**Background**

A regional education authority is equipping its secondary schools for lessons in robotics and buys by tender. Each group of pupils needs a kit for a small four-axis, servo-driven desktop robot arm with a gripper, which they build, wire and program themselves. The schools already own controller boards and power adapters.

**Goals**

- Turn through at least 160° on its base.
- Pick up a 25 mm wooden block of up to 9 g from the desk, 170 mm from the turning axis, with the arm standing free.
- Place the same block 210 mm out and 50 mm above the bench, with the base screwed down.
- Keep the gripper within 5° of level, in any direction, without a command from the pupil's program.
- Hold the block for 15 s in each minute.
- Let pupils see every link move.
- Go together with hand tools, without soldering or liquid glue.
- Any single piece can be reordered for five years, with no minimum quantity.

**Constraints**

- 3,000 kits a year.
- Price aim: €25 a kit, without controller and adapter.
- Supply: 5 V, 15 W, for the arm and the controller together.
- The controller sends pulses of 0.5 to 2.5 ms at 50 Hz and takes three-way plugs of 2.54 mm pitch.
- The base must carry the controller on M3 screws. From one hole, the four lie at (0, 0), (−48.3, 1.3), (−33.0, 52.1) and (−5.1, 52.1) mm.
- Base no larger than 160 × 110 mm; arm no heavier than 250 g without controller.
- Dry indoor use on a school desk.
- The maker is a light-fabrication workshop with saws, a router, a lathe, a mill, laser cutters, a press brake and several kinds of 3D printer. It has regular suppliers of mouldings, castings, turned parts, fasteners and hobby electronics.

---

## What a 9 g block asks of small servos

€25 for four driven axes points to the cheapest common drive, a 9 g micro servo: 0.15 N·m at stall, about 0.05 N·m lasting, 0.7 A at stall. Four draw 2.8 A, or 14 W of the 15 W. A fifth would need 17.5 W.

I estimate 30 g for the upper arm and its linkage, 10 g for the forearm and 32 g for the claw with its servo. The worst load is the arm stretched out with the block.

## Keeping weight off the shoulder

| Choice | Option | Result |
|---|---|---|
| Elbow drive | Servo at the elbow | Shoulder holds about 0.09 N·m, nearly twice the lasting torque |
| | **Servo at the shoulder, crank and rod** | Shoulder holds 0.049 N·m |
| Level claw | Fifth servo at the wrist | Shoulder 0.055 N·m; supply exceeded |
| | **Two more parallelograms** | No power, no program |
| Link length | 60 mm | Reach 196 mm, short of 210 |
| | 90 mm | Shoulder 0.055 N·m |
| | **80 mm** | Reach 235 mm |
| Pieces | Moulded | 28 shapes at €1,000 a cavity add €9 a kit in the first year |
| | **Laser-cut sheet** | No tooling; single spares from the file |

The crank sets the forearm's angle whatever the shoulder does, so the shoulder servo lifts the forearm and claw as if they hung at the elbow: (0.051 × 0.080 + 0.030 × 0.040) × 9.81 × cos 20° = 0.049 N·m. Bars, rods and jaws of PETG, 7% heavier than acrylic, add about 0.8 g to each of the two masses and make it 0.0496 N·m.

The elbow crank and the forearm's tail are both 34.3 mm. For levelling, a rod runs from an anchor 38.5 mm from the shoulder to a triangle at the elbow. A second rod runs from the triangle to an ear 19.5 mm from the wrist.

Parallelograms fold flat, so shoulder and elbow share their travel. The controller keeps the angle between upper arm and forearm from 22° to 148°. The levelling linkage is flat with the arm at 156°; the end of its anchor screw stops the unpowered arm at 145°.

## Clear sheet, 36 pieces

Pupils must see the links, which rules out plywood. Clear acrylic, 3 mm thick, cuts cleanly by laser. About 120 g of the arm is sheet, so 4 mm would add some 40 g and pass 250 g.

| Pieces | Material | Process | What it asks of the shape |
|---|---|---|---|
| Base plate, servo plate, base collar | Acrylic, 3 mm | Laser | Flat; the last two have windows cut to the servo |
| Turret floor, walls, members, centre support, wall collars | Acrylic, 3 mm | Laser | Tabs with 0.4 mm lead-in; slots 0.2 mm wider |
| Upper arm bars, web, elbow crank, rods, washers | Acrylic, 3 mm; bars and rods PETG, 3 mm | Laser | Pivots are plain holes |
| Forearm bars, tie, triangle | Acrylic, 3 mm; bars PETG, 3 mm | Laser | The tie hooks through both bars |
| Claw plate, collar, blocks, jaws, crank, link | Acrylic, 3 mm; jaws PETG, 3 mm | Laser | Gear teeth cut as outline; 0.3 mm grooves engraved |

Sheet varies from 2.8 to 3.2 mm, so each batch is measured and its slots are cut to suit. The PETG is measured by itself: slots follow the acrylic, while the web's tabs, the forearm's gap and its tie follow the PETG. With one figure for both, a bar over 0.1 mm thicker than the acrylic wouldn't go under the tie's hook.

Passive pivots have no bearings. An M3 screw turns in 3.2 mm holes, or 3.1 mm in rods, triangle and forearm bars, and forms its thread in a 2.6 mm hole in the last plate. That saves bushes and, except on the elbow crank's pin, lock nuts, but leaves only one sheet of thread. Members and web get real nuts in T-slots.

## A turret on a servo's own bush

A ring bearing would carry the turret better, but adds to a price that isn't costed yet. The base servo's bush therefore takes the tipping moment, about 0.11 N·m at full reach. The turret floor is pressed onto the horn's hub (0.05 mm tight) and screwed to its long arms; two short arms lie fore and aft on it.

Every servo sits in a window 0.1 mm wider than its case, which takes the torque. A collar holds its ears.

Both walls carry a servo on the shoulder's line. The right one turns the driven bar, the left one the elbow crank. The idle bar turns on a screw in the centre support and floats sideways, so only one horn locates the arm.

## Staying upright on a desk

The feet stand 40.8 mm ahead of the base axis and 41.8 mm to each side. With the block at 190 mm I estimate the mass centre at 38.9 mm, so that is the laden limit when standing free. Beyond it, two screws go through spare holes near the rear feet, over spacers as high as the feet. They go in before the controller, whose board sits over that end of the plate.

The base is 140 × 94 mm. Its length is mostly behind the axis, where the controller's holes lie clear of the servo plate.

## A claw that opens fast and grips lightly

One servo drives a 35 mm crank, a 20.7 mm link and a 9.2 mm lever on the right jaw. Gear teeth move the left jaw. Only 18° at the servo moves each jaw through 77°, and this costs force. On a 25 mm block held near the tips, at stall:

- link: 0.15 / (0.035 × 0.96) = 4.5 N
- jaws: 4.5 × 9.2 × 0.76 / 2 / 35 = 0.45 N each
- hold, at a friction of 0.4: 2 × 0.4 × 0.45 = 0.36 N, against a weight of 0.09 N

At lasting torque the hold is 0.12 N, too near the weight for a smooth block. So the claw grips harder, for 20 s in each minute. At stall that heats the servo like a steady 0.15 × √(20/60) = 0.087 N·m, over its lasting 0.05. The closing angle, now 2° past shut, must be set nearer the block's width, for at most 0.05 × √(60/20) = 0.087 N·m and a hold of 0.21 N.

The jaws' undersides are 7.5 mm below the wrist. With the wrist at its lowest, 23 mm, they grip a standing block 15.5 mm above the desk.

## Drive by drive

| Axis | Needs | Servo gives |
|---|---|---|
| Base | 0.04 N·m to reach 200°/s in 0.15 s | 0.15 peak |
| Shoulder | 0.0496 N·m held, with PETG | 0.05 lasting, too close for estimated masses |
| Elbow | 0.041 × 9.81 × 0.080 = 0.032 N·m, plus about 0.003 for the forearm | 0.05 lasting |
| Claw | 0.087 N·m, 20 s a minute, once the closing angle is reset | 0.15 peak, 0.05 lasting |

## Bought parts and leads

Four servos with horns, seven short horn screws, 35 M3 screws in five lengths, 13 nuts, four 14 mm nylon spacers and four self-adhesive feet. Three leads are the standard 250 mm; the claw servo is ordered with 450 mm. The turret's leads hang in loops outside the posts, and the claw's runs back between the forearm bars.

## Building and mending it

1. Centre each servo with a 1.5 ms pulse before its horn goes on.
2. Clamp the base servo and build up the base.
3. Fit the turret floor, then the idle bar with web and centre support, then both members.
4. Add the left wall with the elbow crank, then the right wall with the driven bar.
5. Hook the forearm together and hang it, then the triangle with the levelling rod.
6. Build the claw with the upper rod, hang it on its three pivots, set elbow and wrist to 0.2 mm end play and lay the leads. For that, each of their screws goes in until the joint drags, then back two fifths of a turn.

Every pivot but the idle one is set from outside. A wall comes off, once its links are undone, to change its servo.

## Check against the brief

- **Turn 160°:** met, 180°.
- **9 g at 170 mm, free-standing:** within reach; stability is estimated and to be tested. If it tips, the feet must stand further out, on a larger base plate of up to 160 × 110 mm. The turret is held to 200°/s.
- **210 mm, screwed down:** met, up to 235 mm. There, with the wrist 73 mm up, the upper arm stands at 43° and the shoulder holds 0.0496 × cos 43° / cos 20° = 0.039 N·m of 0.05. Screws and spacers for the bench aren't in the kit; the schools must be asked for them.
- **Level within 5°:** to be tested. Roll is 5.5° with 0.4 mm end play at the pivots, so elbow and wrist are set to 0.2 mm, which should give 2.8°. The turret nods up to 0.8°, which leaves √(5² − 2.8²) − 0.8 = 3.3° for droop. M3 screws measure about 2.95 mm, so 3.2 mm holes would leave 0.25 mm of play, an estimated droop of 2° to 4° and a tilt of up to 5.6°. The levelling linkage's 3.1 mm holes leave 0.15 mm, so the worst droop is 4 × 0.15 / 0.25 = 2.4° and the tilt √((2.4 + 0.8)² + 2.8²) = 4.3°. Screws under 2.9 mm would use up that margin, and a tight hole may bind.
- **Hold 15 s a minute:** 20 s allowed, but missed at stall. With the closing angle reset, 15 s count as 0.087 × √(15/60) = 0.043 N·m of 0.05; servo heating, and whether the block tips forward in the jaws, are to be tested.
- **Visible links:** met, all 36 cut pieces are clear.
- **Hand tools, no solder or liquid glue:** met, with plugged leads, self-adhesive feet, screwdrivers, a thin spanner and side cutters, which clip the base horn's short arms. The servos' own long screws would need trimming on the horns, and clipped steel tips can fly into eyes, so the kit brings 5 mm horn screws, which end 0.5 mm beyond the horn. One of the long screws, driven in and taken out again, first opens each hole for them.
- **Single spares:** to be tested. Cut pieces come from the file, but need sheet as thick as the kit's own batch; bought parts depend on their suppliers. A 3.2 mm tab won't enter the 3.0 mm slot of a 2.8 mm batch, so the maker must keep back sheet of both kinds from every batch, marked on its kits, for five years, with a stock of bought parts. How much is still to be worked out.
- **5 V, 15 W:** to be tested. Four stalled servos take about 14 W, which leaves 0.2 A at most for the controller; their 0.7 A is rated at 4.8 V and rises a little at 5 V, to 0.73 A, which leaves 0.08 A. Unless the controller draws less, its program must start the servos in turn.
- **Controller's holes, plugs and pulses:** met, with 3.2 mm holes within 0.05 mm of the pattern, three-way plugs of 2.54 mm pitch and 0.5 to 2.5 ms at 50 Hz. Four M3 screws for the board, with nuts and spacers, must be added to the kit.
- **Dry indoor use:** met, plastics and zinc-plated screws need no more protection.
- **Base size:** met, 140 × 94 mm.
- **250 g:** estimated at 220 g; to be weighed.
- **3,000 a year:** no tooling needed; cutting time not costed, and needed for the price.
- **€25:** not costed; suppliers' prices must be gathered before release. One servo type, two kinds of sheet, no bearings and no moulds serve it.

Weak spots that stay open: the shoulder has almost no margin over its lasting torque at full reach, so the laden reach must shrink toward 210 mm if the weighed parts exceed it; the turret nods about 0.8° on its horn at full reach, and needs the ring bearing if the claw tilts past 5°; and without pulses only gear friction holds the arm up, so it needs a rest to park on.

Another is dealt with in the material: a hand's full force cracks bars and jaws of acrylic, and broken acrylic cuts. Bars, rods and jaws are therefore of clear PETG, which bends first; it is about a third less stiff and a little heavier, so the tilt and the shoulder servo's heating must be tested with it.

design.py (build123d, millimetres) builds the pieces and their assembly, and ends with product, the parts list, where each made piece names the folder of its shop programs. Its other words: bodies: what moves as one, the first standing still; joins: how the copies of a body hold; joints: a tree, each at 0 in the pose drawn; loops: pins that close a linkage; couples: gears, screws, belts and cables; cables: drawn only; order: each copy with the way it comes from, and how far; show: about six seconds of the product at work; yearly: how many are made in a year; spec: the ratings, loads, sizes and flows of such a product; drives: what moves each axis; tools: tool points with their payload. Part 1 of 2:

FILE: design.py
"""4-DOF servo arm: 36 laser-cut pieces of acrylic and PETG, four micro servos and a bag of M3 screws."""

from math import acos, atan2, cos, degrees, radians, sin

from build123d import *


# Sheet and fits
T = 3  # acrylic, measured for each batch of sheet, which may be 2.8 to 3.2; slots and planes follow it
BAR_T = 3  # PETG, measured likewise; web tabs, forearm gap and tie follow it, while the assembly is drawn with both sheets alike
PLAY = 0.2  # of a tab in its slot, and between plates that turn on each other
SNUG = 0.1  # across a servo's case: the window takes its torque, and the collar only keeps it in
LEAD_IN = 0.4  # at the corners of a tab's end
SLOT = T + PLAY
CLEAR = 3.2  # an M3 screw turns freely
CLOSE_FIT = 3.1  # it turns with less play, where play lets the claw droop
PILOT = 2.6  # an M3 screw forms its own thread
NUT_FLATS, NUT_H = 5.5, 2.4  # ISO 4032 M3
M3_HEAD_D, M3_HEAD_H = 5.6, 2.4  # ISO 7045
T_SLOT_DEPTH, NUT_SEAT = 9.8, 2.8
WASHER_D = 8.6

# SG90 micro servo, of the make whose case is 24 tall; heights from the underside of its ears. Makes whose spline ends 1.2 lower fit too.
SERVO_L, SERVO_W = 22.8, 12.2
SERVO_UP, SERVO_DOWN = 7.5, 16.5
SERVO_MID = 5.3  # from the shaft to the middle of the case
SERVO_SEAMS = (4.5, -12)
EAR_SPAN, EAR_T, EAR_PITCH = 32.3, 2.5, 27.8
BOSS_D, BOSS_TOP = 11.6, 11.5
GEAR_COVER_D, GEAR_COVER_X, CASE_SCREW_INSET = 5.6, -6.4, 1.7
SPLINE_D, SPLINE_TOP, SPLINE_TEETH, SPLINE_TAP = 4.8, 15, 21, 4.5
LEAD_Z, WIRE = -13.5, 1.2
WINDOW_L, WINDOW_W = SERVO_L + PLAY, SERVO_W + SNUG
HORN_HUB_Z, HORN_ARM_Z = 12.1, 15.1
LEVER_Z = HORN_ARM_Z - T  # a lever sits round the horn's hub, under its arms
HORN_D, HORN_T, HORN_REACH, HORN_SCREW_R = 7, 1.5, 16.5, 12.5
HORN_HOLES = (6, 8, 10, 15)
HORN_STUB, HORN_STUB_W = 6, 4  # the cross horn's short arms, clipped to pass under the centre support
HUB_GRIP = 0.05  # the base horn's nylon hub is pressed into the turret floor, so that the floor doesn't rock on it
HORN_TOP = HORN_ARM_Z + HORN_T
HORN_SEAT = HORN_TOP - 0.8
HORN_SLOT_L, HORN_SLOT_W = 6.6, 2.4
PLUG_L, PLUG_W, PLUG_H, PLUG_PITCH = 14, 7.8, 2.6, 2.54

# Base
FOOT_D, FOOT_SOLE, FOOT_H = 8, 6.7, 3
FOOT_INSET = 5.2  # as far out as the corners allow
BASE_L, BASE_W, BASE_R, BASE_FRONT = 140, 94, 8, 46  # symmetric about the base axis from side to side only
BASE_WINDOW = 57
POST, KEY_POST = 24.5, 22.5  # one post is set in, so that the servo plate fits one way
POSTS = [(POST, -POST), (-POST, -POST), (-POST, POST), (KEY_POST, KEY_POST)]
UNO_PATTERN = [(0, 0), (-48.26, 1.27), (-33.02, 52.07), (-5.08, 52.07)]  # Arduino Uno R3
UNO_PLACES = [(-36, -22), (-41.5, -22)]
SPARE_HOLES = [(-80.5, 30), (-74, -36), (-39, -41)]
FEET = [(x, y * (BASE_W / 2 - FOOT_INSET)) for x in (BASE_FRONT - FOOT_INSET, BASE_FRONT - BASE_L + FOOT_INSET) for y in (-1, 1)]
SPACER_D, SPACER_L = 7, 14
SERVO_PLATE = 56.5
COLLAR_R, COLLAR_HOLE = 4, 9.4
BASE_COLLAR_L, BASE_COLLAR_W = 31.2, 24.8
BASE_COLLAR_HOLES = [(0.8, COLLAR_HOLE), (-0.8, -COLLAR_HOLE)]
NOTCH_W, NOTCH_DEPTH = 5, 1.9  # lets the lead through a collar
BASE_TOP = FOOT_H + T
SERVO_PLATE_Z = BASE_TOP + SPACER_L
BASE_SERVO_Z = SERVO_PLATE_Z - EAR_T
FLOOR_Z = BASE_SERVO_Z + HORN_ARM_Z

# Turret: x forward, y to its left, z up from the top of its floor
HALF_L, HALF_W = 23.4, 22.6
SHOULDER = Vector(14.3, 23)
WALL_HALF, WALL_BOTTOM, WALL_R = 29, -7.8, 3
WALL_TOP = 35.4  # leaves 1.5 over the upper collar screw
WALL_KNEE, WALL_BROW, WALL_PEAK = 32, 34.4, (-22.6, 42.8)  # the right wall's top rises to the levelling rod
WALL_COLLAR_L, WALL_COLLAR_W, WALL_COLLAR_SHIFT = 34.4, 25, 1.7
MEMBER_BOTTOM, MEMBER_TOP, MEMBER_SCREW_Z = -6.2, 12.4, 3.1
MEMBER_X = HALF_L + T / 2
RIGHT, LEFT = -1, 1
FLOOR_TABS = {LEFT: [(-21.7, -12.2), (7.1, 21.7)], RIGHT: [(-21.7, -9.1), (8.8, 13.8), (16.7, 21.7)]}
TWIN_TABS = [(6.2, 8.5), (10.1, MEMBER_TOP)]  # 1.4 of wall between their slots
FRONT_TABS = {LEFT: [(MEMBER_BOTTOM, -2.2), *TWIN_TABS], RIGHT: [(-3.1, -0.1), *TWIN_TABS]}
REAR_TABS = {LEFT: [(MEMBER_BOTTOM, -2.2), (6.2, MEMBER_TOP)], RIGHT: [(MEMBER_BOTTOM, -0.2), (6.2, MEMBER_TOP)]}
FLOOR_KEY_Y = -4.8
SCALLOP_Y, SCALLOP_W, SCALLOP_DEPTH = 15.1, 12.2, 5
SUPPORT_Y, SUPPORT_LOBE, SUPPORT_NECK = 2, 7.7, (-4, 14.3)
SUPPORT_FEET = [(14.1, HALF_L), (-20, -14.4), (-HALF_L, -21.6)]  # 1.4 of floor between the rear two
SUPPORT_FOOT, SUPPORT_FRONT_TAB, SUPPORT_REAR_TAB = 2.2, 8.2, 6
SUPPORT_ARCH = (-6.3, 8.4, 0, 3.3)

# Arm: three parallelograms
LINK = 80
CRANK = 34.3
LEVEL_SIDE, LEVEL_ANGLE = 38.5, 156
EAR_SIDE, EAR_ANGLE = 19.5, 60
ROD_W, BAR_W, HUB_D, LEVER_W = 8, 12, 16, 7.8
LEVER_TAIL = 13.5
WEB_W, WEB_START, WEB_END = 19.8, 9.7, 70.2
WEB_STEP, WEB_RELIEF = 17.3, 5.3
WEB_TABS = {RIGHT: [(22.7, 27.9), (62.2, WEB_END)], LEFT: [(WEB_START, WEB_STEP), (65, WEB_END)]}
WEB_TAB_L = BAR_T - 2 * PLAY  # never proud of the bars, which the forearm sweeps over
WEB_SCREWS = {RIGHT: 36, LEFT: 48}
SMALL_HUB_D, LONG_BAR_W, SHORT_BAR_W = 11.8, 8.8, 9.4
TIE_AT, TIE_W, TIE_TAB, TIE_HEAD = 49, 9.4, 4.7, 1.7
TIE_HOOK = 0.8  # tab and hook pass straight through the slot
TIE_SLOT = TIE_TAB + TIE_HOOK + PLAY
TRIANGLE_END_R = 3.7
TRIANGLE_FRONT, TRIANGLE_BACK, TRIANGLE_BELLY = (6.8, 7.5), (-14, 16.1), [(-25, 9.5), (-14, 6)]  # on its three hollow edges
TRIANGLE_WINDOW, TRIANGLE_WINDOW_W = [(-6.5, 7.5), (-4.5, 12.6), (-0.6, 8.8), (1.8, 8.9)], 2.2

# Planes of the arm: y of the middle of each plate
WALL_Y = HALF_W + T / 2
SERVO_Y = HALF_W + T + EAR_T
CRANK_Y = SERVO_Y - LEVER_Z - T / 2
DRIVEN_Y = -CRANK_Y
IDLE_Y = DRIVEN_Y + T + WEB_W
SHORT_Y, LONG_Y = DRIVEN_Y - SLOT, IDLE_Y + SLOT
TRIANGLE_Y = SHORT_Y - SLOT
LEVEL_Y = -WALL_Y - SLOT
CLAW_Y = (SHORT_Y + LONG_Y) / 2
FOREARM_GAP = WEB_W + 2 * (BAR_T + PLAY)
IDLE_FLOAT = 0.5  # under the idle pivot's head: the shoulder servo alone locates the upper arm sideways

# Claw: from the wrist axis, x forward, z up
CLAW_HALF, CLAW_HEEL, CLAW_FRONT, CLAW_REAR, CLAW_R = 12, 11.7, 34, -17, 3
CLAW_COLLAR_FRONT, CLAW_COLLAR_REAR, CLAW_NOTCH_X = 19.5, -17.6, -11.8
BAY_X, BAY_W, BAY_R = -16.2, 18, 5
CLAW_PAD_X, CLAW_PAD_R = -1, 3.5
CLAW_SCREWS = [(x, y * 8.6) for x in (16.5, -13.8) for y in (RIGHT, LEFT)]
CLAW_SHAFT = Vector(-4, 0)
CLAW_WINDOW = CLAW_SHAFT + Vector(SERVO_MID, 0)
BLOCK_Y = 8.1
BLOCK_HALF, BLOCK_TAB, BLOCK_H = 6, 12, EAR_T + 2 * T
BLOCK_TAB_H = EAR_T - PLAY  # captive between plate and collar, which always squeeze the servo's ears first
EAR_BLOCK_FRONT, EAR_BLOCK_REAR, EAR_EYE_R = 8.5, -9, 3.9
EAR_THROAT, EAR_NAPE = [(4.4, 5.4), (4.4, 6.3)], (-3.4, 5.5)
RELIEF_W, RELIEF_DEPTH = 2.1, 0.3  # the wrist screws pass between plate and collar
JAW_PIVOT = Vector(CLAW_FRONT - CLAW_R, CLAW_HALF - CLAW_R)
JAW_PIVOTS = [Vector(JAW_PIVOT.X, side * JAW_PIVOT.Y) for side in (RIGHT, LEFT)]
JAW_L, JAW_W, JAW_HEEL, JAW_TIP, JAW_DRIVE = 38, 7.6, 25.8, 7.8, 9.2
JAW_TEETH, JAW_ROOT_R, JAW_TIP_R, JAW_BOSS_R = 8, 7, 10.6, 5
TOOTH_FLANK = [(6.5, -1.5), (JAW_PIVOT.Y, -1.65), (10.4, -1)]  # root, pitch circle, tip; 0.3 of backlash
SERRATIONS, SERRATION_PITCH, SERRATION_DEPTH = 3, 3.3, 0.8
PALM_Y, PALM_END, RIB_W, RIB_H = 3.7, 24.2, 2.4, 0.5
PALM_RIBS, PALM_NOTCHES = (22, 17.3, 13.2), (20.3, 13.7)  # of the driven jaw, of the idle one
CLAW_CRANK, CLAW_LINK, CLAW_LINK_W = 35, 20.7, 7.4
CLAW_PLATE_Z = -EAR_T / 2 - T
JAW_Z = CLAW_PLATE_Z - SLOT
CLAW_LINK_Z = JAW_Z - 2 * SLOT  # one washer under the jaw, just clear of its pivot's head
CLAW_CRANK_Z = EAR_T / 2 - HORN_TOP - T  # on the horn's outer face; the link floats on the crank's pin

YAW, ARM_ANGLE, FOREARM_ANGLE, JAW_ANGLE = -39, 70, -62, 42
YAW_TRAVEL, ARM_TRAVEL, FOREARM_TRAVEL, JAW_TRAVEL = (-90, 90), (20, 140), (-88, 32), (-1.7, 75)
CLAW_SQUEEZE = 2  # the crank is sent this far past shut, and takes up the play of pins and teeth on a thin piece

# Limits that the controller keeps besides, in degrees, mm and seconds
LINKS_APART = (22, 148)  # upper arm less forearm: beyond, the elbow rod meets the idle bar, or the claw the turret
LEAN_BACK, LEANING_FOREARM = 114, 12  # past the first the forearm stays under the second, or the elbow rod meets the rear member
WRIST_LOWEST = 23  # over the table
LADEN_REACH, SWING_SPEED = 190, 200  # of the grip from the base axis, and of the turret, unless the base plate is screwed down
GRIP_SECONDS = 20  # in each minute: the claw servo holds the payload at over its lasting torque


def polar(length, angle):
    return Vector(length * cos(radians(angle)), length * sin(radians(angle)))


def heading(vector):
    return degrees(atan2(vector.Y, vector.X))


def jaw_pin(opening):
    """Where the link takes hold of the right jaw."""
    return JAW_PIVOTS[0] + polar(JAW_DRIVE, -opening)


def claw_crank_angle(opening):
    """The four-bar of the claw: the crank's angle for a jaw's."""
    span = jaw_pin(opening) - CLAW_SHAFT
    return heading(span) - degrees(acos((CLAW_CRANK**2 + span.length**2 - CLAW_LINK**2) / (2 * CLAW_CRANK * span.length)))


def within_limits(arm, forearm):
    """Whether the free-standing arm may carry its payload in this pose."""
    wrist = SHOULDER + polar(LINK, arm) + polar(LINK, forearm)
    return (
        LINKS_APART[0] <= arm - forearm <= LINKS_APART[1]
        and (arm <= LEAN_BACK or forearm <= LEANING_FOREARM)
        and FLOOR_Z + wrist.Y >= WRIST_LOWEST
        and wrist.X + JAW_PIVOT.X + JAW_L - SERRATION_PITCH <= LADEN_REACH
    )


TO_REAR, TO_EAR = polar(LEVEL_SIDE, LEVEL_ANGLE), polar(EAR_SIDE, EAR_ANGLE)
ANCHOR = SHOULDER + TO_REAR
ELBOW = SHOULDER + polar(LINK, ARM_ANGLE)
WRIST = ELBOW + polar(LINK, FOREARM_ANGLE)
CRANK_PIN = SHOULDER - polar(CRANK, FOREARM_ANGLE)
TAIL_PIN = ELBOW - polar(CRANK, FOREARM_ANGLE)
WALL_WINDOW = SHOULDER - Vector(SERVO_MID, 0)
CLAW_CRANK_ANGLE = claw_crank_angle(JAW_ANGLE)
CLAW_PIN = CLAW_SHAFT + polar(CLAW_CRANK, CLAW_CRANK_ANGLE)
JAW_PIN = jaw_pin(JAW_ANGLE)


# Features that several pieces share; each works on the open sketch


def patch(x0, x1, y0, y1, mode=Mode.ADD):
    with Locations(((x0 + x1) / 2, (y0 + y1) / 2)):
        Rectangle(abs(x1 - x0), abs(y1 - y0), mode=mode)


def tab(root, angle, width, length=T):
    """A tab with a lead-in, standing out from the middle of its root."""
    side = [(0, width / 2), (length - LEAD_IN, width / 2), (length, width / 2 - LEAD_IN)]
    with Locations(Location(root, angle)):
        Polygon(*[(x, -y) for x, y in side], *side[::-1], align=None)


def tab_slot(x0, x1, y0, y1):
    """The slot for a tab of that section."""
    with Locations(((x0 + x1) / 2, (y0 + y1) / 2)):
        Rectangle(abs(x1 - x0) + PLAY, abs(y1 - y0) + PLAY, mode=Mode.SUBTRACT)


def holes(diameter, *places):
    with Locations(*places):
        Circle(diameter / 2, mode=Mode.SUBTRACT)


def t_slot(mouth, angle):
    """Way for an M3 screw into an edge, with a pocket for its nut."""
    with Locations(Location(mouth, angle)):
        patch(0, T_SLOT_DEPTH, -CLEAR / 2, CLEAR / 2, Mode.SUBTRACT)
        patch(NUT_SEAT, NUT_SEAT + NUT_H + PLAY, -(NUT_FLATS + PLAY) / 2, (NUT_FLATS + PLAY) / 2, Mode.SUBTRACT)


def horn_seat(*angles, play=PLAY):
    """Hole for the horn's hub, and a slot for each of its tapping screws."""
    holes(HORN_D + play, (0, 0))
    for angle in angles:
        with Locations(polar(HORN_SCREW_R, angle)):
            SlotOverall(HORN_SLOT_L, HORN_SLOT_W, rotation=angle, mode=Mode.SUBTRACT)


def strip(start, end, width):
    with Locations(((start + end) / 2, 0)):
        SlotCenterToCenter(abs(end - start), width)


def taper(end, root_width, end_width):
    """A bar from the origin that narrows to a round end."""
    corners = [(0, -root_width / 2), (end, -end_width / 2), (end, end_width / 2), (0, root_width / 2)]
    Polygon(*(corners if end > 0 else corners[::-1]), align=None)
    with Locations((end, 0)):
        Circle(end_width / 2)


def hub_corners(sketch, diameter):
    """Where a bar's edges run into its hub."""
    return [v for v in sketch.vertices() if abs(Vector(v).length - diameter / 2) < 0.01 and abs(v.Y) > 1]


# Base


def make_base_plate():
    with BuildPart() as plate:
        with BuildSketch():
            with Locations((BASE_FRONT - BASE_L / 2, 0)):
                RectangleRounded(BASE_L, BASE_W, BASE_R)
            RectangleRounded(BASE_WINDOW, BASE_WINDOW, 1.5, rotation=45, mode=Mode.SUBTRACT)
            holes(CLEAR, *POSTS, *SPARE_HOLES)
            with Locations(*UNO_PLACES):
                holes(CLEAR, *UNO_PATTERN)
        extrude(amount=T)
    return plate.part


def make_servo_plate():
    with BuildPart() as plate:
        with BuildSketch():
            RectangleRounded(SERVO_PLATE, SERVO_PLATE, 3.5)
            holes(PILOT, *POSTS)
            with Locations((SERVO_MID, 0)):
                Rectangle(WINDOW_L, WINDOW_W, mode=Mode.SUBTRACT)
                holes(PILOT, *BASE_COLLAR_HOLES)
        extrude(amount=T)
    return plate.part


def make_base_collar():
    with BuildPart() as collar:
        with BuildSketch():
            RectangleRounded(BASE_COLLAR_L, BASE_COLLAR_W, COLLAR_R)
            Rectangle(WINDOW_L, WINDOW_W, mode=Mode.SUBTRACT)
            patch(-WINDOW_L / 2 - NOTCH_DEPTH, 0, -NOTCH_W / 2, NOTCH_W / 2, Mode.SUBTRACT)
            holes(CLEAR, *BASE_COLLAR_HOLES)
        extrude(amount=T)
    return collar.part


# Turret


def make_turret_floor():
    with BuildPart() as floor:
        with BuildSketch():
            Rectangle(2 * HALF_L, 2 * HALF_W)
            for side, tabs in FLOOR_TABS.items():
                for start, end in tabs:
                    tab(((start + end) / 2, side * HALF_W), side * 90, end - start)
            tab((-HALF_L, FLOOR_KEY_Y), 180, T)
            for start, end in SUPPORT_FEET:
                tab_slot(start, end, SUPPORT_Y - T / 2, SUPPORT_Y + T / 2)
            horn_seat(90, -90, play=-HUB_GRIP)
        extrude(amount=T)
    return floor.part


def wall_openings(side):
    for start, end in FLOOR_TABS[side]:
        tab_slot(start, end, -T, 0)
    for way, tabs in ((1, FRONT_TABS), (-1, REAR_TABS)):
        for low, high in tabs[side]:
            tab_slot(way * HALF_L, way * (HALF_L + T), low, high)
        holes(CLEAR, (way * MEMBER_X, MEMBER_SCREW_Z))
    with Locations(WALL_WINDOW):
        Rectangle(WINDOW_L, WINDOW_W, mode=Mode.SUBTRACT)
        holes(PILOT, (0, COLLAR_HOLE), (0, -COLLAR_HOLE))


def make_left_wall():
    with BuildPart() as wall:
        with BuildSketch() as outline:
            patch(-WALL_HALF, WALL_HALF, WALL_BOTTOM, WALL_TOP)
            fillet(outline.vertices(), WALL_R)
            wall_openings(LEFT)
        extrude(amount=T)
    return wall.part


def make_right_wall():
    with BuildPart() as wall:
        with BuildSketch() as outline:
            Polygon((-WALL_HALF, WALL_BOTTOM), (WALL_HALF, WALL_BOTTOM), (WALL_HALF, WALL_BROW), WALL_PEAK, (-WALL_HALF, WALL_KNEE), align=None)
            fillet(outline.vertices(), WALL_R)
            wall_openings(RIGHT)
            holes(PILOT, ANCHOR)
        extrude(amount=T)
    return wall.part


def make_wall_collar():
    with BuildPart() as collar:
        with BuildSketch():
            with Locations((-WALL_COLLAR_SHIFT, 0)):
                RectangleRounded(WALL_COLLAR_L, WALL_COLLAR_W, COLLAR_R)
            Rectangle(WINDOW_L, WINDOW_W, mode=Mode.SUBTRACT)
            patch(0, WINDOW_L / 2 + NOTCH_DEPTH, -NOTCH_W / 2, NOTCH_W / 2, Mode.SUBTRACT)
            holes(CLEAR, (0, COLLAR_HOLE), (0, -COLLAR_HOLE))
        extrude(amount=T)
    return collar.part


def cross_member(tabs, support_tab):
    patch(-HALF_W, HALF_W, MEMBER_BOTTOM, MEMBER_TOP)
    for side in (RIGHT, LEFT):
        for low, high in tabs[side]:
            tab((side * HALF_W, (low + high) / 2), 90 - side * 90, high - low)
        t_slot((side * HALF_W, MEMBER_SCREW_Z), 90 + side * 90)
    tab_slot(SUPPORT_Y - T / 2, SUPPORT_Y + T / 2, 0, support_tab)


def make_front_member():
    with BuildPart() as member:
        with BuildSketch():
            cross_member(FRONT_TABS, SUPPORT_FRONT_TAB)
            with Locations((-SCALLOP_Y, MEMBER_TOP), (SCALLOP_Y, MEMBER_TOP)):  # the driven bar's tail swings through
                SlotOverall(SCALLOP_W, 2 * SCALLOP_DEPTH, mode=Mode.SUBTRACT)
        extrude(amount=T)
    return member.part


def make_rear_member():
    with BuildPart() as member:
        with BuildSketch():
            cross_member(REAR_TABS, SUPPORT_REAR_TAB)
            tab_slot(FLOOR_KEY_Y - T / 2, FLOOR_KEY_Y + T / 2, -T, 0)
        extrude(amount=T)
    return member.part


def make_centre_support():
    brow, nape = SHOULDER + polar(SUPPORT_LOBE, 15), SHOULDER + polar(SUPPORT_LOBE, 150)
    with BuildPart() as support:
        with BuildSketch():
            with BuildLine():
                Polyline((-HALF_L, MEMBER_TOP), (-HALF_L, 0), (HALF_L, 0), (HALF_L, SUPPORT_FRONT_TAB))
                TangentArc(brow, (HALF_L, SUPPORT_FRONT_TAB), tangent=polar(1, -80))
                ThreePointArc(brow, SHOULDER + polar(SUPPORT_LOBE, 90), nape)
                neck = TangentArc(nape, SUPPORT_NECK, tangent=polar(1, 250))
                TangentArc(neck @ 1, (-HALF_L, MEMBER_TOP), tangent=polar(1, 192))
            make_face()
            for start, end in SUPPORT_FEET:
                tab(((start + end) / 2, 0), -90, end - start, SUPPORT_FOOT)
            tab((HALF_L, SUPPORT_FRONT_TAB / 2), 0, SUPPORT_FRONT_TAB)
            tab((-HALF_L, SUPPORT_REAR_TAB / 2), 180, SUPPORT_REAR_TAB)
            patch(*SUPPORT_ARCH, Mode.SUBTRACT)  # bridges the base horn
            holes(CLEAR, SHOULDER)  # the pivot's head lies on this side, clear of the elbow horn
        extrude(amount=T)
    return support.part


# Upper arm


def web_openings(side):
    for start, end in WEB_TABS[side]:
        tab_slot(start, end, -T / 2, T / 2)
    holes(CLEAR, (WEB_SCREWS[side], 0))


def make_driven_bar():
    with BuildPart() as bar:
        with BuildSketch() as outline:
            Circle(HUB_D / 2)
            strip(0, LINK, BAR_W)
            strip(-LEVER_TAIL, 0, LEVER_W)
            fillet([v for v in hub_corners(outline, HUB_D) if v.X < 0], 5)
            horn_seat(0, 180)
            web_openings(RIGHT)
            holes(PILOT, (LINK, 0))
        extrude(amount=T)
    return bar.part


def make_idle_bar():
    with BuildPart() as bar:
        with BuildSketch():
            Circle(HUB_D / 2)
            strip(0, LINK, BAR_W)
            web_openings(LEFT)
            holes(PILOT, (0, 0), (LINK, 0))
        extrude(amount=T)
    return bar.part


def make_arm_web():
    edge = WEB_W / 2
    with BuildPart() as web:
        with BuildSketch() as outline:
            patch(WEB_START, WEB_END, -edge, edge)
            patch(WEB_START, WEB_STEP, -edge, WEB_RELIEF - edge, Mode.SUBTRACT)  # room for the shoulder horn
            fillet(outline.vertices().filter_by(lambda v: abs(v.X - WEB_STEP) < 0.01), 1.5)
            for side in (RIGHT, LEFT):
                for start, end in WEB_TABS[side]:
                    tab(((start + end) / 2, side * edge), side * 90, end - start, WEB_TAB_L)
                t_slot((WEB_SCREWS[side], side * edge), -side * 90)
        extrude(amount=T)
    return web.part


def make_elbow_crank():
    with BuildPart() as crank:
        with BuildSketch() as outline:
            Circle(HUB_D / 2)
            strip(0, CRANK, LEVER_W)
            fillet(hub_corners(outline, HUB_D), 8)
            horn_seat(0)
            holes(PILOT, (CRANK, 0))
        extrude(amount=T)
    return crank.part


def make_rod():
    with BuildPart() as rod:
        with BuildSketch():
            strip(0, LINK, ROD_W)
            holes(CLOSE_FIT, (0, 0), (LINK, 0))
        extrude(amount=T)
    return rod.part


def make_spacer_washer():
    with BuildPart() as washer:
        with BuildSketch():
            Circle(WASHER_D / 2)
            holes(CLEAR, (0, 0))
        extrude(amount=T)
    return washer.part


# Forearm


def tie_slot():
    with Locations((TIE_AT, 0)):
        Rectangle(TIE_SLOT, SLOT, mode=Mode.SUBTRACT)


def make_long_forearm_bar():
    with BuildPart() as bar:
        with BuildSketch() as outline:
            Circle(SMALL_HUB_D / 2)
            taper(LINK, LONG_BAR_W, LEVER_W)
            taper(-CRANK, LONG_BAR_W, LEVER_W)
            fillet(hub_corners(outline, SMALL_HUB_D), 10)
            tie_slot()
            holes(CLOSE_FIT, (0, 0), (LINK, 0))
            holes(PILOT, (-CRANK, 0))
        extrude(amount=T)
    return bar.part


def make_short_forearm_bar():
    with BuildPart() as bar:
        with BuildSketch() as outline:
            Circle(SMALL_HUB_D / 2)
            taper(LINK, SHORT_BAR_W, LEVER_W)
            fillet(hub_corners(outline, SMALL_HUB_D), 10)
            tie_slot()
            holes(CLOSE_FIT, (0, 0), (LINK, 0))
        extrude(amount=T)
    return bar.part


def make_forearm_tie():
    """Makes one frame of the two bars: its tabs slip into their slots, its shoulders space them, and its hooks keep them on."""
    shoulder, outside = FOREARM_GAP / 2, (FOREARM_GAP + PLAY) / 2 + BAR_T
    with BuildPart() as tie:
        with BuildSketch():
            with BuildLine():
                flank = Polyline((TIE_HOOK - TIE_W, 0), (TIE_HOOK - TIE_W, shoulder), (-TIE_TAB, shoulder), (-TIE_TAB, outside), (TIE_HOOK - 2 * TIE_HEAD, outside))
                ThreePointArc(flank @ 1, (TIE_HOOK - TIE_HEAD, outside + TIE_HEAD), (TIE_HOOK, outside))
                Polyline((TIE_HOOK, outside), (0, outside), (0, shoulder), (TIE_HOOK, shoulder), (TIE_HOOK, 0), (TIE_HOOK - TIE_W, 0))
            make_face()
            mirror(about=Plane.XZ)
        extrude(amount=T)
    return tie.part


def make_triangle():
    with BuildPart() as triangle:
        with BuildSketch():
            with BuildLine():
                elbow = CenterArc((0, 0), SMALL_HUB_D / 2, 212, 155)
                ear = CenterArc(TO_EAR, TRIANGLE_END_R, -50, 160)
                rear = CenterArc(TO_REAR, TRIANGLE_END_R, 72, 182)
                ThreePointArc(elbow @ 1, TRIANGLE_FRONT, ear @ 0)
                ThreePointArc(ear @ 1, TRIANGLE_BACK, rear @ 0)
                belly = ThreePointArc(rear @ 1, *TRIANGLE_BELLY)
                TangentArc(belly @ 1, elbow @ 0, tangent=belly % 1)
            make_face()
            for a, b in zip(TRIANGLE_WINDOW, TRIANGLE_WINDOW[1:]):
                SlotCenterPoint((Vector(a) + Vector(b)) / 2, b, TRIANGLE_WINDOW_W, mode=Mode.SUBTRACT)
            holes(CLOSE_FIT, (0, 0))
            holes(PILOT, TO_EAR, TO_REAR)
        extrude(amount=T)
    return triangle.part


# Claw


def claw_frame(sketch, front, rear, ear_block_front):
    """Outline, thrust pads for the forearm bars, and the window for servo and wrist blocks."""
    pad_y = FOREARM_GAP / 2 - PLAY - CLAW_PAD_R
    Polygon((front, -CLAW_HALF), (front, CLAW_HALF), (CLAW_PAD_X, CLAW_HALF), (rear, CLAW_HEEL), (rear, -CLAW_HEEL), (CLAW_PAD_X, -CLAW_HALF), align=None)
    fillet([v for v in sketch.vertices() if abs(v.X) > BLOCK_TAB], CLAW_R)
    with Locations((CLAW_PAD_X, pad_y), (CLAW_PAD_X, -pad_y)):
        Circle(CLAW_PAD_R)
    with Locations(CLAW_WINDOW):
        Rectangle(WINDOW_L, WINDOW_W, mode=Mode.SUBTRACT)
    tab_slot(-BLOCK_HALF, BLOCK_HALF, 0, BLOCK_Y + T / 2)
    tab_slot(EAR_BLOCK_REAR, ear_block_front, -BLOCK_Y - T / 2, 0)


def make_claw_plate():
    with BuildPart() as plate:
        with BuildSketch() as outline:
            claw_frame(outline, CLAW_FRONT, CLAW_REAR, EAR_BLOCK_FRONT)
            holes(PILOT, *CLAW_SCREWS, *JAW_PIVOTS)
        extrude(amount=T)
        with Locations((0, 0, T)):
            Box(RELIEF_W, FOREARM_GAP, 2 * RELIEF_DEPTH, mode=Mode.SUBTRACT)
    return plate.part


def make_claw_collar():
    """Lies with its inner face up, as it is cut."""
    with BuildPart() as collar:
        with BuildSketch() as outline:
            claw_frame(outline, CLAW_COLLAR_FRONT, CLAW_COLLAR_REAR, BLOCK_HALF)
            patch(CLAW_NOTCH_X, 0, -NOTCH_W / 2, NOTCH_W / 2, Mode.SUBTRACT)
            with Locations((BAY_X - BAY_R, 0)):  # a shallow bay between the rear screws
                SlotOverall(BAY_W, 2 * BAY_R, rotation=90, mode=Mode.SUBTRACT)
            fillet([v for v in outline.vertices() if v.X < CLAW_REAR and abs(v.Y) < BAY_W / 2 - 1], 1.5)
            holes(CLEAR, *CLAW_SCREWS)
            mirror(about=Plane.XZ, mode=Mode.REPLACE)
        extrude(amount=T)
        with Locations((0, 0, T)):
            Box(RELIEF_W, FOREARM_GAP, 2 * RELIEF_DEPTH, mode=Mode.SUBTRACT)
    return collar.part


def make_wrist_block():
    with BuildPart() as block:
        with BuildSketch():
            Rectangle(2 * BLOCK_HALF, BLOCK_H)
            Rectangle(2 * BLOCK_TAB, BLOCK_TAB_H)
            holes(PILOT, (0, 0))
        extrude(amount=T)
    return block.part


def make_ear_block():
    top = BLOCK_H / 2
    with BuildPart() as block:
        with BuildSketch():
            with BuildLine():
                head = CenterArc(TO_EAR, EAR_EYE_R, -105, 255)
                Polyline((EAR_BLOCK_REAR, top), (EAR_BLOCK_REAR, -top), (EAR_BLOCK_FRONT, -top), (EAR_BLOCK_FRONT, 0), (BLOCK_HALF, 0), (BLOCK_HALF, top), *EAR_THROAT, head @ 0)
                back = PolarLine(head @ 1, 12, angle=EAR_ANGLE + 180)
                ThreePointArc(back @ 1, EAR_NAPE, (EAR_BLOCK_REAR, top))
            make_face()
            Rectangle(2 * BLOCK_TAB, BLOCK_TAB_H)
            holes(PILOT, (0, 0), TO_EAR)
        extrude(amount=T)
    return block.part


def jaw_outline(first_tooth, teeth, marks, height):
    """A finger along x that grips toward +y, on a gear of module 2.25."""
    with BuildSketch() as tooth:
        with BuildLine():
            flank = ThreePointArc(*TOOTH_FLANK)
            other = mirror(flank, about=Plane.XZ).edge()
            ThreePointArc(flank @ 1, (JAW_TIP_R, 0), other @ 1)
            Line(flank @ 0, other @ 0)
        make_face()
    serration = [(JAW_L - k * SERRATION_PITCH / 2, JAW_TIP - SERRATION_DEPTH * (k % 2)) for k in range(2 * SERRATIONS + 1)]
    ribs = [point for x in marks for point in ((x + RIB_W / 2, PALM_Y), (x, PALM_Y + height), (x - RIB_W / 2, PALM_Y))]
    with BuildSketch() as jaw:
        Circle(JAW_ROOT_R)
        with PolarLocations(0, teeth, first_tooth, teeth * 360 / JAW_TEETH):
            add(tooth.sketch)
        Polygon((0, -JAW_W / 2), (JAW_HEEL, -JAW_W / 2), (JAW_L, JAW_TIP - 0.5), *serration, (PALM_END, PALM_Y), *ribs, (0, PALM_Y), align=None)
        holes(CLEAR, (0, 0))
    return jaw.sketch


def make_driven_jaw():
    with BuildPart() as jaw:
        with BuildSketch():
            add(jaw_outline(1.5 * 360 / JAW_TEETH, 6, PALM_RIBS, RIB_H))
            with Locations((JAW_DRIVE, 0)):
                Circle(JAW_BOSS_R)
            holes(PILOT, (JAW_DRIVE, 0))
        extrude(amount=T)
    return jaw.part


def make_idle_jaw():
    with BuildPart() as jaw:
        extrude(jaw_outline(360 / JAW_TEETH, 7, PALM_NOTCHES, -RIB_H), amount=T)
    return jaw.part


def make_claw_crank():
    with BuildPart() as crank:
        with BuildSketch() as outline:
            Circle(SMALL_HUB_D / 2)
            strip(-LEVER_TAIL, CLAW_CRANK, LEVER_W)
            fillet(hub_corners(outline, SMALL_HUB_D), 8)
            horn_seat(0, 180)
            holes(PILOT, (CLAW_CRANK, 0))
        extrude(amount=T)
    return crank.part


def make_claw_link():
    with BuildPart() as link:
        with BuildSketch():
            strip(0, CLAW_LINK, CLAW_LINK_W)
            holes(CLEAR, (0, 0), (CLAW_LINK, 0))
        extrude(amount=T)
    return link.part


# Bought parts


def make_servo_case():
    """The shaft lies on z, the lead leaves at +x. Motor, gears, potentiometer and board are inside."""
    with BuildPart() as case:
        with BuildSketch(Plane.XY.offset(-SERVO_DOWN)):
            with Locations((-SERVO_MID, 0)):
                RectangleRounded(SERVO_L, SERVO_W, 0.8)
        extrude(amount=SERVO_DOWN + SERVO_UP)
        for z in SERVO_SEAMS:
            with BuildSketch(Plane.XY.offset(z)):
                with Locations((-SERVO_MID, 0)):
                    Rectangle(SERVO_L + 1, SERVO_W + 1)
                    RectangleRounded(SERVO_L - 0.4, SERVO_W - 0.4, 0.6, mode=Mode.SUBTRACT)
            extrude(amount=0.25, mode=Mode.SUBTRACT)
        with BuildSketch():
            with Locations((-SERVO_MID, 0)):
                RectangleRounded(EAR_SPAN, SERVO_W, 0.8)
                for way in (-1, 1):
                    holes(2, (way * EAR_PITCH / 2, 0))
                    patch(way * EAR_PITCH / 2, way * EAR_SPAN, -0.6, 0.6, Mode.SUBTRACT)
        extrude(amount=EAR_T)
        with BuildSketch(Plane.XY.offset(SERVO_UP)):
            Circle(BOSS_D / 2)
            strip(GEAR_COVER_X, 0, GEAR_COVER_D)
        extrude(amount=BOSS_TOP - SERVO_UP)
        with Locations((0, 0, BOSS_TOP)):
            Hole(SPLINE_D / 2 + 0.05, 2)
        with BuildSketch(Plane.XY.offset(-SERVO_DOWN)):  # heads of the four case screws
            with Locations((-SERVO_MID, 0)), GridLocations(SERVO_L - 2 * CASE_SCREW_INSET, SERVO_W - 2 * CASE_SCREW_INSET, 2, 2):
                Circle(1.2)
                Circle(0.9, mode=Mode.SUBTRACT)
                Rectangle(1.3, 0.3)
                Rectangle(0.3, 1.3)
        extrude(amount=0.5, mode=Mode.SUBTRACT)
        with Locations((SERVO_L / 2 - SERVO_MID, 0, LEAD_Z)):
            Box(2, 3 * WIRE + 0.4, WIRE + 0.4, mode=Mode.SUBTRACT)
    return case.part


def spline(grow=0.0):
    return [polar(SPLINE_D / 2 + grow - 0.25 * (k % 2), k * 180 / SPLINE_TEETH) for k in range(2 * SPLINE_TEETH)]


def make_servo_output():
    with BuildPart() as output:
        with BuildSketch(Plane.XY.offset(BOSS_TOP - 2)):
            Circle(SPLINE_D / 2)
        extrude(amount=HORN_HUB_Z - BOSS_TOP + 2)
        with BuildSketch(Plane.XY.offset(HORN_HUB_Z)):
            Polygon(*spline(), align=None)
        extrude(amount=SPLINE_TOP - HORN_HUB_Z)
        with Locations((0, 0, SPLINE_TOP)):
            Hole(1, SPLINE_TAP)
    return output.part


def horn(*angles, stubs=False):
    with BuildPart() as part:
        with BuildSketch(Plane.XY.offset(HORN_HUB_Z)):
            Circle(HORN_D / 2)
        extrude(amount=HORN_TOP - HORN_HUB_Z)
        with BuildSketch(Plane.XY.offset(HORN_ARM_Z)):
            if stubs:
                Rectangle(HORN_STUB_W, 2 * HORN_STUB)
            for angle in angles:
                with Locations(Rot(0, 0, angle)):
                    Polygon((0, -3), (HORN_REACH - 2, -2), (HORN_REACH - 2, 2), (0, 3), align=None)
                    with Locations((HORN_REACH - 2, 0)):
                        Circle(2)
                    holes(1, *[(x, 0) for x in HORN_HOLES])
                    holes(1.6, (HORN_SCREW_R, 0))  # sold like the others, and opened by one of the servo's own pointed screws
        extrude(amount=HORN_T)
        with BuildSketch(Plane.XY.offset(HORN_HUB_Z)):
            Polygon(*spline(0.02), align=None)
        extrude(amount=SPLINE_TOP - HORN_HUB_Z, mode=Mode.SUBTRACT)
        with Locations((0, 0, HORN_TOP)):
            CounterBoreHole(1.1, 2.3, HORN_TOP - HORN_SEAT)
    return part.part


def make_cross_horn():
    """Its short arms lie fore and aft on the turret floor, and share the arm's tipping moment with the hub."""
    return horn(0, 180, stubs=True)


def make_double_horn():
    return horn(0, 180)


def make_single_horn():
    return horn(0)


def pan_screw(d, length, head_d, head_h, point):
    """Cross-recessed pan head; the shank points to -z."""
    with BuildPart() as screw:
        with BuildSketch(Plane.XZ):
            with BuildLine():
                Polyline((0, head_h), (0, -length), (d / 2 - point, -length), (d / 2, point - length), (d / 2, 0), (head_d / 2, 0), (head_d / 2, 0.45 * head_h))
                RadiusArc((head_d / 2, 0.45 * head_h), (head_d / 4, head_h), -0.4 * head_d)
                Line((head_d / 4, head_h), (0, head_h))
            make_face()
        revolve(axis=Axis.Z)
        with BuildSketch(Plane.XY.offset(head_h)):
            Rectangle(0.55 * head_d, 0.13 * head_d)
            Rectangle(0.13 * head_d, 0.55 * head_d)
        extrude(amount=-0.6 * head_h, mode=Mode.SUBTRACT)
    return screw.part


def make_m3_screw(length):
    return pan_screw(3, length, M3_HEAD_D, M3_HEAD_H, 0.35)


def make_horn_centre_screw():
    return pan_screw(2, 4, 4, 1.6, 0.25)


def make_horn_screw():
    return pan_screw(2.2, 5, 4, 1.6, 0.6)


def make_nut():
    with BuildPart() as nut:
        with BuildSketch():
            RegularPolygon(NUT_FLATS / 2, 6, major_radius=False)
            Circle(1.5, mode=Mode.SUBTRACT)
        extrude(amount=NUT_H)
        with BuildSketch(Plane.XZ):
            Polygon((0, 0), (2.7, 0), (3.3, 0.35), (3.3, NUT_H - 0.35), (2.7, NUT_H), (0, NUT_H), align=None)
        revolve(axis=Axis.Z, mode=Mode.INTERSECT)
    return nut.part


def make_post_spacer():
    with BuildPart() as spacer:
        with BuildSketch():
            Circle(SPACER_D / 2)
            holes(CLEAR, (0, 0))
        extrude(amount=SPACER_L)
    return spacer.part


def make_foot():
    with BuildPart() as foot:
        Cone(FOOT_SOLE / 2, FOOT_D / 2, FOOT_H, align=(Align.CENTER, Align.CENTER, Align.MAX))
        fillet(foot.edges().sort_by(Axis.Z)[0], 0.5)
    return foot.part


def make_servo_plug():
    """Three-way socket housing at 2.54 mm pitch; the wires enter at x = 0."""
    with BuildPart() as plug:
        Box(PLUG_L, PLUG_W, PLUG_H, align=(Align.MIN, Align.CENTER, Align.MIN))
        chamfer(plug.edges().filter_by(Axis.X).group_by(Axis.Z)[-1], 0.4)  # keys it in a receiver
        for way in (-1, 0, 1):
            with Locations((0, way * PLUG_PITCH, PLUG_H / 2)):
                Box(4, 1.7, 1.7, mode=Mode.SUBTRACT)
            with Locations((PLUG_L, way * PLUG_PITCH, PLUG_H / 2)):
                Box(12, 0.9, 0.9, mode=Mode.SUBTRACT)
            with Locations((7, way * PLUG_PITCH, PLUG_H)):
                Box(3, 1.4, 0.6, mode=Mode.SUBTRACT)  # latch window
    return plug.part


# Places

TURRET = Location((0, 0, FLOOR_Z), (0, 0, YAW))
CLAW = TURRET * Pos(WRIST.X, CLAW_Y, WRIST.Y)
OVER = Rot(180, 0, 0)


def facing(side, y, at, angle=0):
    """A frame in the arm's plane at y, turned by angle, whose z points to that side."""
    return TURRET * Pos(at.X, y, at.Y) * Rot(0, -angle, 0) * Rot(-90 * side, 0, 0)


def upright(y, at=Vector(), angle=0):
    """A plate in the arm's plane, its middle at y."""
    return facing(RIGHT, y + T / 2, at, angle)


def across(at, angle):
    """A plate that lies across the arm, its x along a link."""
    return TURRET * Pos(at.X, CLAW_Y, at.Y) * Rot(0, -angle, 0) * Pos(0, 0, -T / 2)


def pivot(side, y, at, slack=PLAY):
    """A pivot screw, left slack on the plate at y, its head on that side. The tight thread that it forms keeps it set."""
    return facing(side, y + side * (T / 2 + slack), at)


def level(z, at=Vector(), angle=0):
    """A level plate of the claw, its underside at z."""
    return CLAW * Location((at.X, at.Y, z), (0, 0, angle))


def world(place):
    return [round(v, 4) for v in place.position]


def way(x, y, z):
    """A direction of the turret."""
    return world(Rot(0, 0, YAW) * Pos(x, y, z))


def in_plane(angle, length=1):
    return way(polar(length, angle).X, 0, polar(length, angle).Y)

SERVOS = [  # base, shoulder, elbow, claw
    Location((0, 0, BASE_SERVO_Z), (0, 0, 180)),
    facing(LEFT, -SERVO_Y, SHOULDER),
    facing(RIGHT, SERVO_Y, SHOULDER),
    level(EAR_T / 2, CLAW_SHAFT, 180) * OVER,
]
HORNS = [
    Location((0, 0, BASE_SERVO_Z), (0, 0, YAW + 90)),
    facing(LEFT, -SERVO_Y, SHOULDER, ARM_ANGLE),
    facing(RIGHT, SERVO_Y, SHOULDER, FOREARM_ANGLE + 180),
    level(EAR_T / 2, CLAW_SHAFT, CLAW_CRANK_ANGLE) * OVER,
]
HORN_ARMS = [(1, -1), (1, -1), (1,), (1, -1)]
HORN_SCREW_SEATS = [*[Pos(0, 0, LEVER_Z) * OVER] * 3, Pos(0, 0, HORN_TOP + T)]
COLLAR_SEATS = [  # on the outer face of the base collar and of the wall collars
    *[Pos(SERVO_MID + x, y, BASE_SERVO_Z - T) * OVER for x, y in BASE_COLLAR_HOLES],
    *[facing(side, side * (SERVO_Y + T), WALL_WINDOW + Vector(0, z)) for side in (RIGHT, LEFT) for z in (COLLAR_HOLE, -COLLAR_HOLE)],
]
WRIST_PIVOTS = [(RIGHT, SHORT_Y, WRIST + TO_EAR), (RIGHT, SHORT_Y, WRIST), (LEFT, LONG_Y, WRIST)]  # a washer under each head keeps the tip off the claw servo
MEMBER_SCREWS = [(side, Vector(x, MEMBER_SCREW_Z)) for side in (RIGHT, LEFT) for x in (MEMBER_X, -MEMBER_X)]
WEB_SEATS = [(side, CLAW_Y + side * WEB_W / 2, SHOULDER + polar(WEB_SCREWS[side], ARM_ANGLE)) for side in (RIGHT, LEFT)]
PLUGS = [  # base, shoulder, elbow, claw; they lie by the board holes until the buyer's controller is fitted
    Location((-23, -42.5, BASE_TOP), (0, 0, -3)),
    Location((-34, -25, BASE_TOP), (0, 0, 100)),
    Location((-14, 41, BASE_TOP), (0, 0, -160)),
    Location((-47, -6, BASE_TOP), (0, 0, 20)),
]

if __name__ == "__main__":
    rod, washer, nut, wall_collar = make_rod(), make_spacer_washer(), make_nut(), make_wall_collar()
    case, output, double_horn, plug = make_servo_case(), make_servo_output(), make_double_horn(), make_servo_plug()
    m3x6, m3x10, m3x12, m3x16, m3x20 = (make_m3_screw(length) for length in (6, 10, 12, 16, 20))
    centre_screw, horn_screw, foot, spacer = make_horn_centre_screw(), make_horn_screw(), make_foot(), make_post_spacer()
    assembly = Compound(children=[
        Pos(0, 0, FOOT_H) * make_base_plate(),  # Base plate-1
        *[Pos(x, y, FOOT_H) * foot for x, y in FEET],  # Foot
        *[Pos(x, y, FOOT_H) * OVER * m3x20 for x, y in POSTS],  # Post screw
        *[Pos(x, y, BASE_TOP) * spacer for x, y in POSTS],  # Post spacer
        Pos(0, 0, SERVO_PLATE_Z) * make_servo_plate(),  # Servo plate-1
        Pos(SERVO_MID, 0, BASE_SERVO_Z - T) * make_base_collar(),  # Base collar-1
        *[seat * m3x10 for seat in COLLAR_SEATS],  # Collar screw
        *[seat * Pos(0, 0, -T - EAR_T) * nut for seat in COLLAR_SEATS],  # Nut
        *[place * case for place in SERVOS],  # Servo case
        *[place * output for place in HORNS],  # Servo output
        *[place * plug for place in PLUGS],  # Servo plug
        HORNS[0] * make_cross_horn(),  # Cross horn-1
        *[HORNS[k] * double_horn for k in (1, 3)],  # Double horn
        HORNS[2] * make_single_horn(),  # Single horn-1
        *[place * Pos(0, 0, HORN_SEAT) * centre_screw for place in HORNS],  # Horn centre screw
        *[place * Pos(arm * HORN_SCREW_R, 0) * seat * horn_screw for place, seat, arms in zip(HORNS, HORN_SCREW_SEATS, HORN_ARMS) for arm in arms],  # Horn screw
        TURRET * Pos(0, 0, -T) * make_turret_floor(),  # Turret floor-1
        upright(-WALL_Y) * make_right_wall(),  # Right wall-1
        upright(WALL_Y) * make_left_wall(),  # Left wall-1
        TURRET * Plane.YZ.offset(HALF_L).location * make_front_member(),  # Front member-1
        TURRET * Plane.YZ.offset(-HALF_L - T).location * make_rear_member(),  # Rear member-1
        upright(SUPPORT_Y) * make_centre_support(),  # Centre support-1
        *[upright(side * (SERVO_Y + T / 2), WALL_WINDOW) * wall_collar for side in (RIGHT, LEFT)],  # Wall collar
        *[facing(side, side * (HALF_W + T), at) * m3x12 for side, at in MEMBER_SCREWS],  # Frame screw
        *[facing(-side, side * (HALF_W - NUT_SEAT), at) * nut for side, at in MEMBER_SCREWS],  # Nut
        upright(DRIVEN_Y, SHOULDER, ARM_ANGLE) * make_driven_bar(),  # Driven bar-1
        upright(IDLE_Y, SHOULDER, ARM_ANGLE) * make_idle_bar(),  # Idle bar-1
        across(SHOULDER, ARM_ANGLE) * make_arm_web(),  # Arm web-1
        *[facing(side, y + side * T, at) * m3x10 for side, y, at in WEB_SEATS],  # Web screw
        *[facing(-side, y - side * NUT_SEAT, at, ARM_ANGLE + 90) * nut for side, y, at in WEB_SEATS],  # Nut
        upright(CRANK_Y, SHOULDER, FOREARM_ANGLE + 180) * make_elbow_crank(),  # Elbow crank-1
        upright(IDLE_Y, CRANK_PIN, ARM_ANGLE) * rod,  # Rod-1
        upright(LEVEL_Y, ANCHOR, ARM_ANGLE) * rod,  # Rod-2
        upright(SHORT_Y, ELBOW + TO_EAR, FOREARM_ANGLE) * rod,  # Rod-3
        upright(LONG_Y, ELBOW, FOREARM_ANGLE) * make_long_forearm_bar(),  # Long forearm bar-1
        upright(SHORT_Y, ELBOW, FOREARM_ANGLE) * make_short_forearm_bar(),  # Short forearm bar-1
        across(ELBOW + polar(TIE_AT + TIE_SLOT / 2, FOREARM_ANGLE), FOREARM_ANGLE) * make_forearm_tie(),  # Forearm tie-1
        upright(TRIANGLE_Y, ELBOW) * make_triangle(),  # Triangle-1
        facing(RIGHT, CRANK_Y - T / 2, CRANK_PIN) * nut,  # Nut-13
        upright((TRIANGLE_Y + LEVEL_Y) / 2, ELBOW + TO_REAR) * washer,  # Spacer washer-1
        upright((SHORT_Y + CLAW_Y - BLOCK_Y) / 2, WRIST + TO_EAR) * washer,  # Spacer washer-2
        *[upright(y + side * T, at) * washer for side, y, at in WRIST_PIVOTS],  # Spacer washer
        level(JAW_Z - SLOT, JAW_PIN) * washer,  # Spacer washer-6
        pivot(RIGHT, SUPPORT_Y, SHOULDER, IDLE_FLOAT) * m3x10,  # Long pivot screw-1
        pivot(RIGHT, IDLE_Y, CRANK_PIN) * m3x10,  # Crank pin screw-1
        pivot(RIGHT, TRIANGLE_Y, ELBOW) * m3x10,  # Long pivot screw-2
        pivot(RIGHT, LEVEL_Y, ELBOW + TO_REAR) * m3x10,  # Long pivot screw-3
        *[pivot(side, y + side * T, at) * m3x12 for side, y, at in WRIST_PIVOTS],  # Wrist pivot screw
        pivot(RIGHT, LEVEL_Y, ANCHOR) * m3x16,  # Anchor screw-1
        pivot(LEFT, LONG_Y, ELBOW) * m3x6,  # Short pivot screw-1
        pivot(RIGHT, IDLE_Y, TAIL_PIN) * m3x6,  # Short pivot screw-2
        pivot(LEFT, SHORT_Y, ELBOW + TO_EAR) * m3x6,  # Short pivot screw-3
        *[level(JAW_Z - PLAY, at) * OVER * m3x6 for at in JAW_PIVOTS],  # Short pivot screw
        level(CLAW_LINK_Z - PLAY, JAW_PIN) * OVER * m3x10,  # Link pivot screw-1
        level(CLAW_LINK_Z + SLOT, CLAW_PIN) * m3x10,  # Link pivot screw-2
        level(CLAW_PLATE_Z) * make_claw_plate(),  # Claw plate-1
        level(EAR_T / 2 + T) * OVER * make_claw_collar(),  # Claw collar-1
        *[level(EAR_T / 2 + T, Vector(at)) * m3x10 for at in CLAW_SCREWS],  # Claw screw
        upright(CLAW_Y - BLOCK_Y, WRIST) * make_ear_block(),  # Ear block-1
        upright(CLAW_Y + BLOCK_Y, WRIST) * make_wrist_block(),  # Wrist block-1
        level(JAW_Z, JAW_PIVOTS[0], -JAW_ANGLE) * make_driven_jaw(),  # Driven jaw-1
        level(JAW_Z + T, JAW_PIVOTS[1], JAW_ANGLE) * OVER * make_idle_jaw(),  # Idle jaw-1
        level(CLAW_CRANK_Z, CLAW_SHAFT, CLAW_CRANK_ANGLE) * make_claw_crank(),  # Claw crank-1
        level(CLAW_LINK_Z, CLAW_PIN, heading(JAW_PIN - CLAW_PIN)) * make_claw_link(),  # Claw link-1
    ])


def copies(piece, *numbers):
    return [f"{piece}-{n}" for n in numbers]


def hinge(name, on, moves, place, axis, **more):
    return {"name": name, "type": "hinge", "on": on, "moves": moves, "at": world(place), "axis": axis, **more}


def put(names, source=None, travel=30):
    return {"put": [names] if isinstance(names, str) else names, **({"from": source, "travel": travel} if source else {})}


def pin(name, tip, screw, *threaded_on):
    """A pivot screw with what is put on it before it is driven."""
    return {"group": name, "steps": [put(screw), *[put(copy, tip) for copy in threaded_on]]}


def clamped_servo(name, plate, number, collar, outside, *more):
    """A servo on its plate. The collar comes with its two screws, captive by their nuts. They are driven by turns until the collar lies on
    the ears, and an eighth of a turn more at most; only then is each nut run lightly against the plate, with a thin spanner."""
    pair, inside = (2 * number - 1, 2 * number), [-v for v in outside]
    return [
        {"group": f"collar {number}", "steps": [put(collar), put(copies("Collar screw", *pair), outside), put(copies("Nut", *pair), inside)]},
        {"group": name, "steps": [put(plate), put([f"Servo case-{number}", f"Servo output-{number}"], outside), put(f"@collar {number}", outside), *more]},
    ]


def pose(yaw, arm, forearm, claw, seconds):
    assert within_limits(arm, forearm)
    return {"move": {"base": yaw - YAW, "shoulder": arm - ARM_ANGLE, "elbow": forearm - FOREARM_ANGLE, "claw": claw}, "seconds": seconds}


def thread(d, pitch, start, end):
    return {"male": True, "d": d, "pitch": pitch, "from": [0, 0, -start], "to": [0, 0, -end]}


def forming_screw(name, d, pitch, length, grams):
    """A screw that forms its own thread in a pilot hole."""
    return {"bought": name, "material": "steel", "finish": "#b3a562 zinc steel", "grams": grams, "threads": [thread(d, -pitch, 0, length)]}


def m3(length, nut_to=0):
    threads = [thread(3, 0.5, 0, nut_to), thread(3, -0.5, nut_to, length)] if nut_to else [thread(3, -0.5, 0, length)]
    return {**forming_screw(f"pan head screw M3 x {length}, cross recess, yellow zinc", 3, 0.5, length, round(0.4 + 0.045 * length, 2)), "threads": threads}


def on(body, frame, *points):
    return [(body, (frame * Pos(point)).position) for point in points]


def lead(number, body, route):
    """A servo's flat lead of three wires, from its case by way of the route to its plug."""
    outlet = SERVOS[number] * Pos(SERVO_L / 2 - SERVO_MID - 0.9, 0, LEAD_Z)
    inlet = PLUGS[number] * Pos(1.5, 0, PLUG_H / 2)
    stops = [*on(body, outlet, (0, 0, 0), (3, 0, 0)), *route, *on("base", inlet, (-5, 0, 0), (0, 0, 0))]
    flat, wires = outlet.y_axis.direction, {colour: [] for colour in WIRE_COLOURS}
    for k, (carrier, point) in enumerate(stops):
        if k < 2:
            ahead = outlet.x_axis.direction
        elif k < len(stops) - 2:
            ahead = ((point - stops[k - 1][1]).normalized() + (stops[k + 1][1] - point).normalized()).normalized()
        else:
            ahead = inlet.x_axis.direction
        if k >= len(stops) - 4:  # it turns flat toward the plug
            level_way = Vector(0, 0, 1).cross(ahead).normalized()
            flat = level_way * (1 if level_way.dot(flat) > 0 else -1) + flat * (k == len(stops) - 4)
        flat = (flat - ahead * flat.dot(ahead)).normalized()
        pitch = PLUG_PITCH if k >= len(stops) - 2 else WIRE
        for place, colour in enumerate(WIRE_COLOURS, -1):
            wires[colour].append([carrier, world(Pos(point + flat * place * pitch)), world(Pos(ahead))])
    return [{"d": WIRE, "finish": f"{colour} plastic", "through": through} for colour, through in wires.items()]


WIRE_COLOURS = ("#4a2414", "#c8281c", "#f08a1c")  # brown for ground, red for 5 V, orange for the pulse
TABLE = Location()
UP, DOWN, AHEAD, BEHIND, TO_RIGHT, TO_LEFT = [0, 0, 1], [0, 0, -1], way(1, 0, 0), way(-1, 0, 0), way(0, -1, 0), way(0, 1, 0)
SERVO = "SG90 micro servo 9 g, 4.8 V, 0.7 A and 0.15 N m at stall, plastic gears, potentiometer"
CUT_PIECES = [
    "Base plate", "Servo plate", "Base collar", "Turret floor", "Left wall", "Right wall", "Wall collar", "Front member", "Rear member", "Centre support",
    "Driven bar", "Idle bar", "Arm web", "Elbow crank", "Rod", "Spacer washer", "Long forearm bar", "Short forearm bar", "Forearm tie", "Triangle",
    "Claw plate", "Claw collar", "Wrist block", "Ear block", "Driven jaw", "Idle jaw", "Claw crank", "Claw link",
]
PETG_PIECES = ["Driven bar", "Idle bar", "Rod", "Long forearm bar", "Short forearm bar", "Driven jaw", "Idle jaw"]  # a hand may force these: PETG bends before it breaks
CLAW_SHUT, CLAW_OPEN = (round(claw_crank_angle(angle) - CLAW_CRANK_ANGLE, 2) for angle in JAW_TRAVEL)
GRIP = level(JAW_Z + T / 2, JAW_PIVOTS[0], -JAW_ANGLE) * Pos(JAW_L - SERRATION_PITCH, JAW_TIP, 0)

product = {
    "name": "4-DOF acrylic and PETG servo robot arm kit with gripper",
    "yearly": 3000,
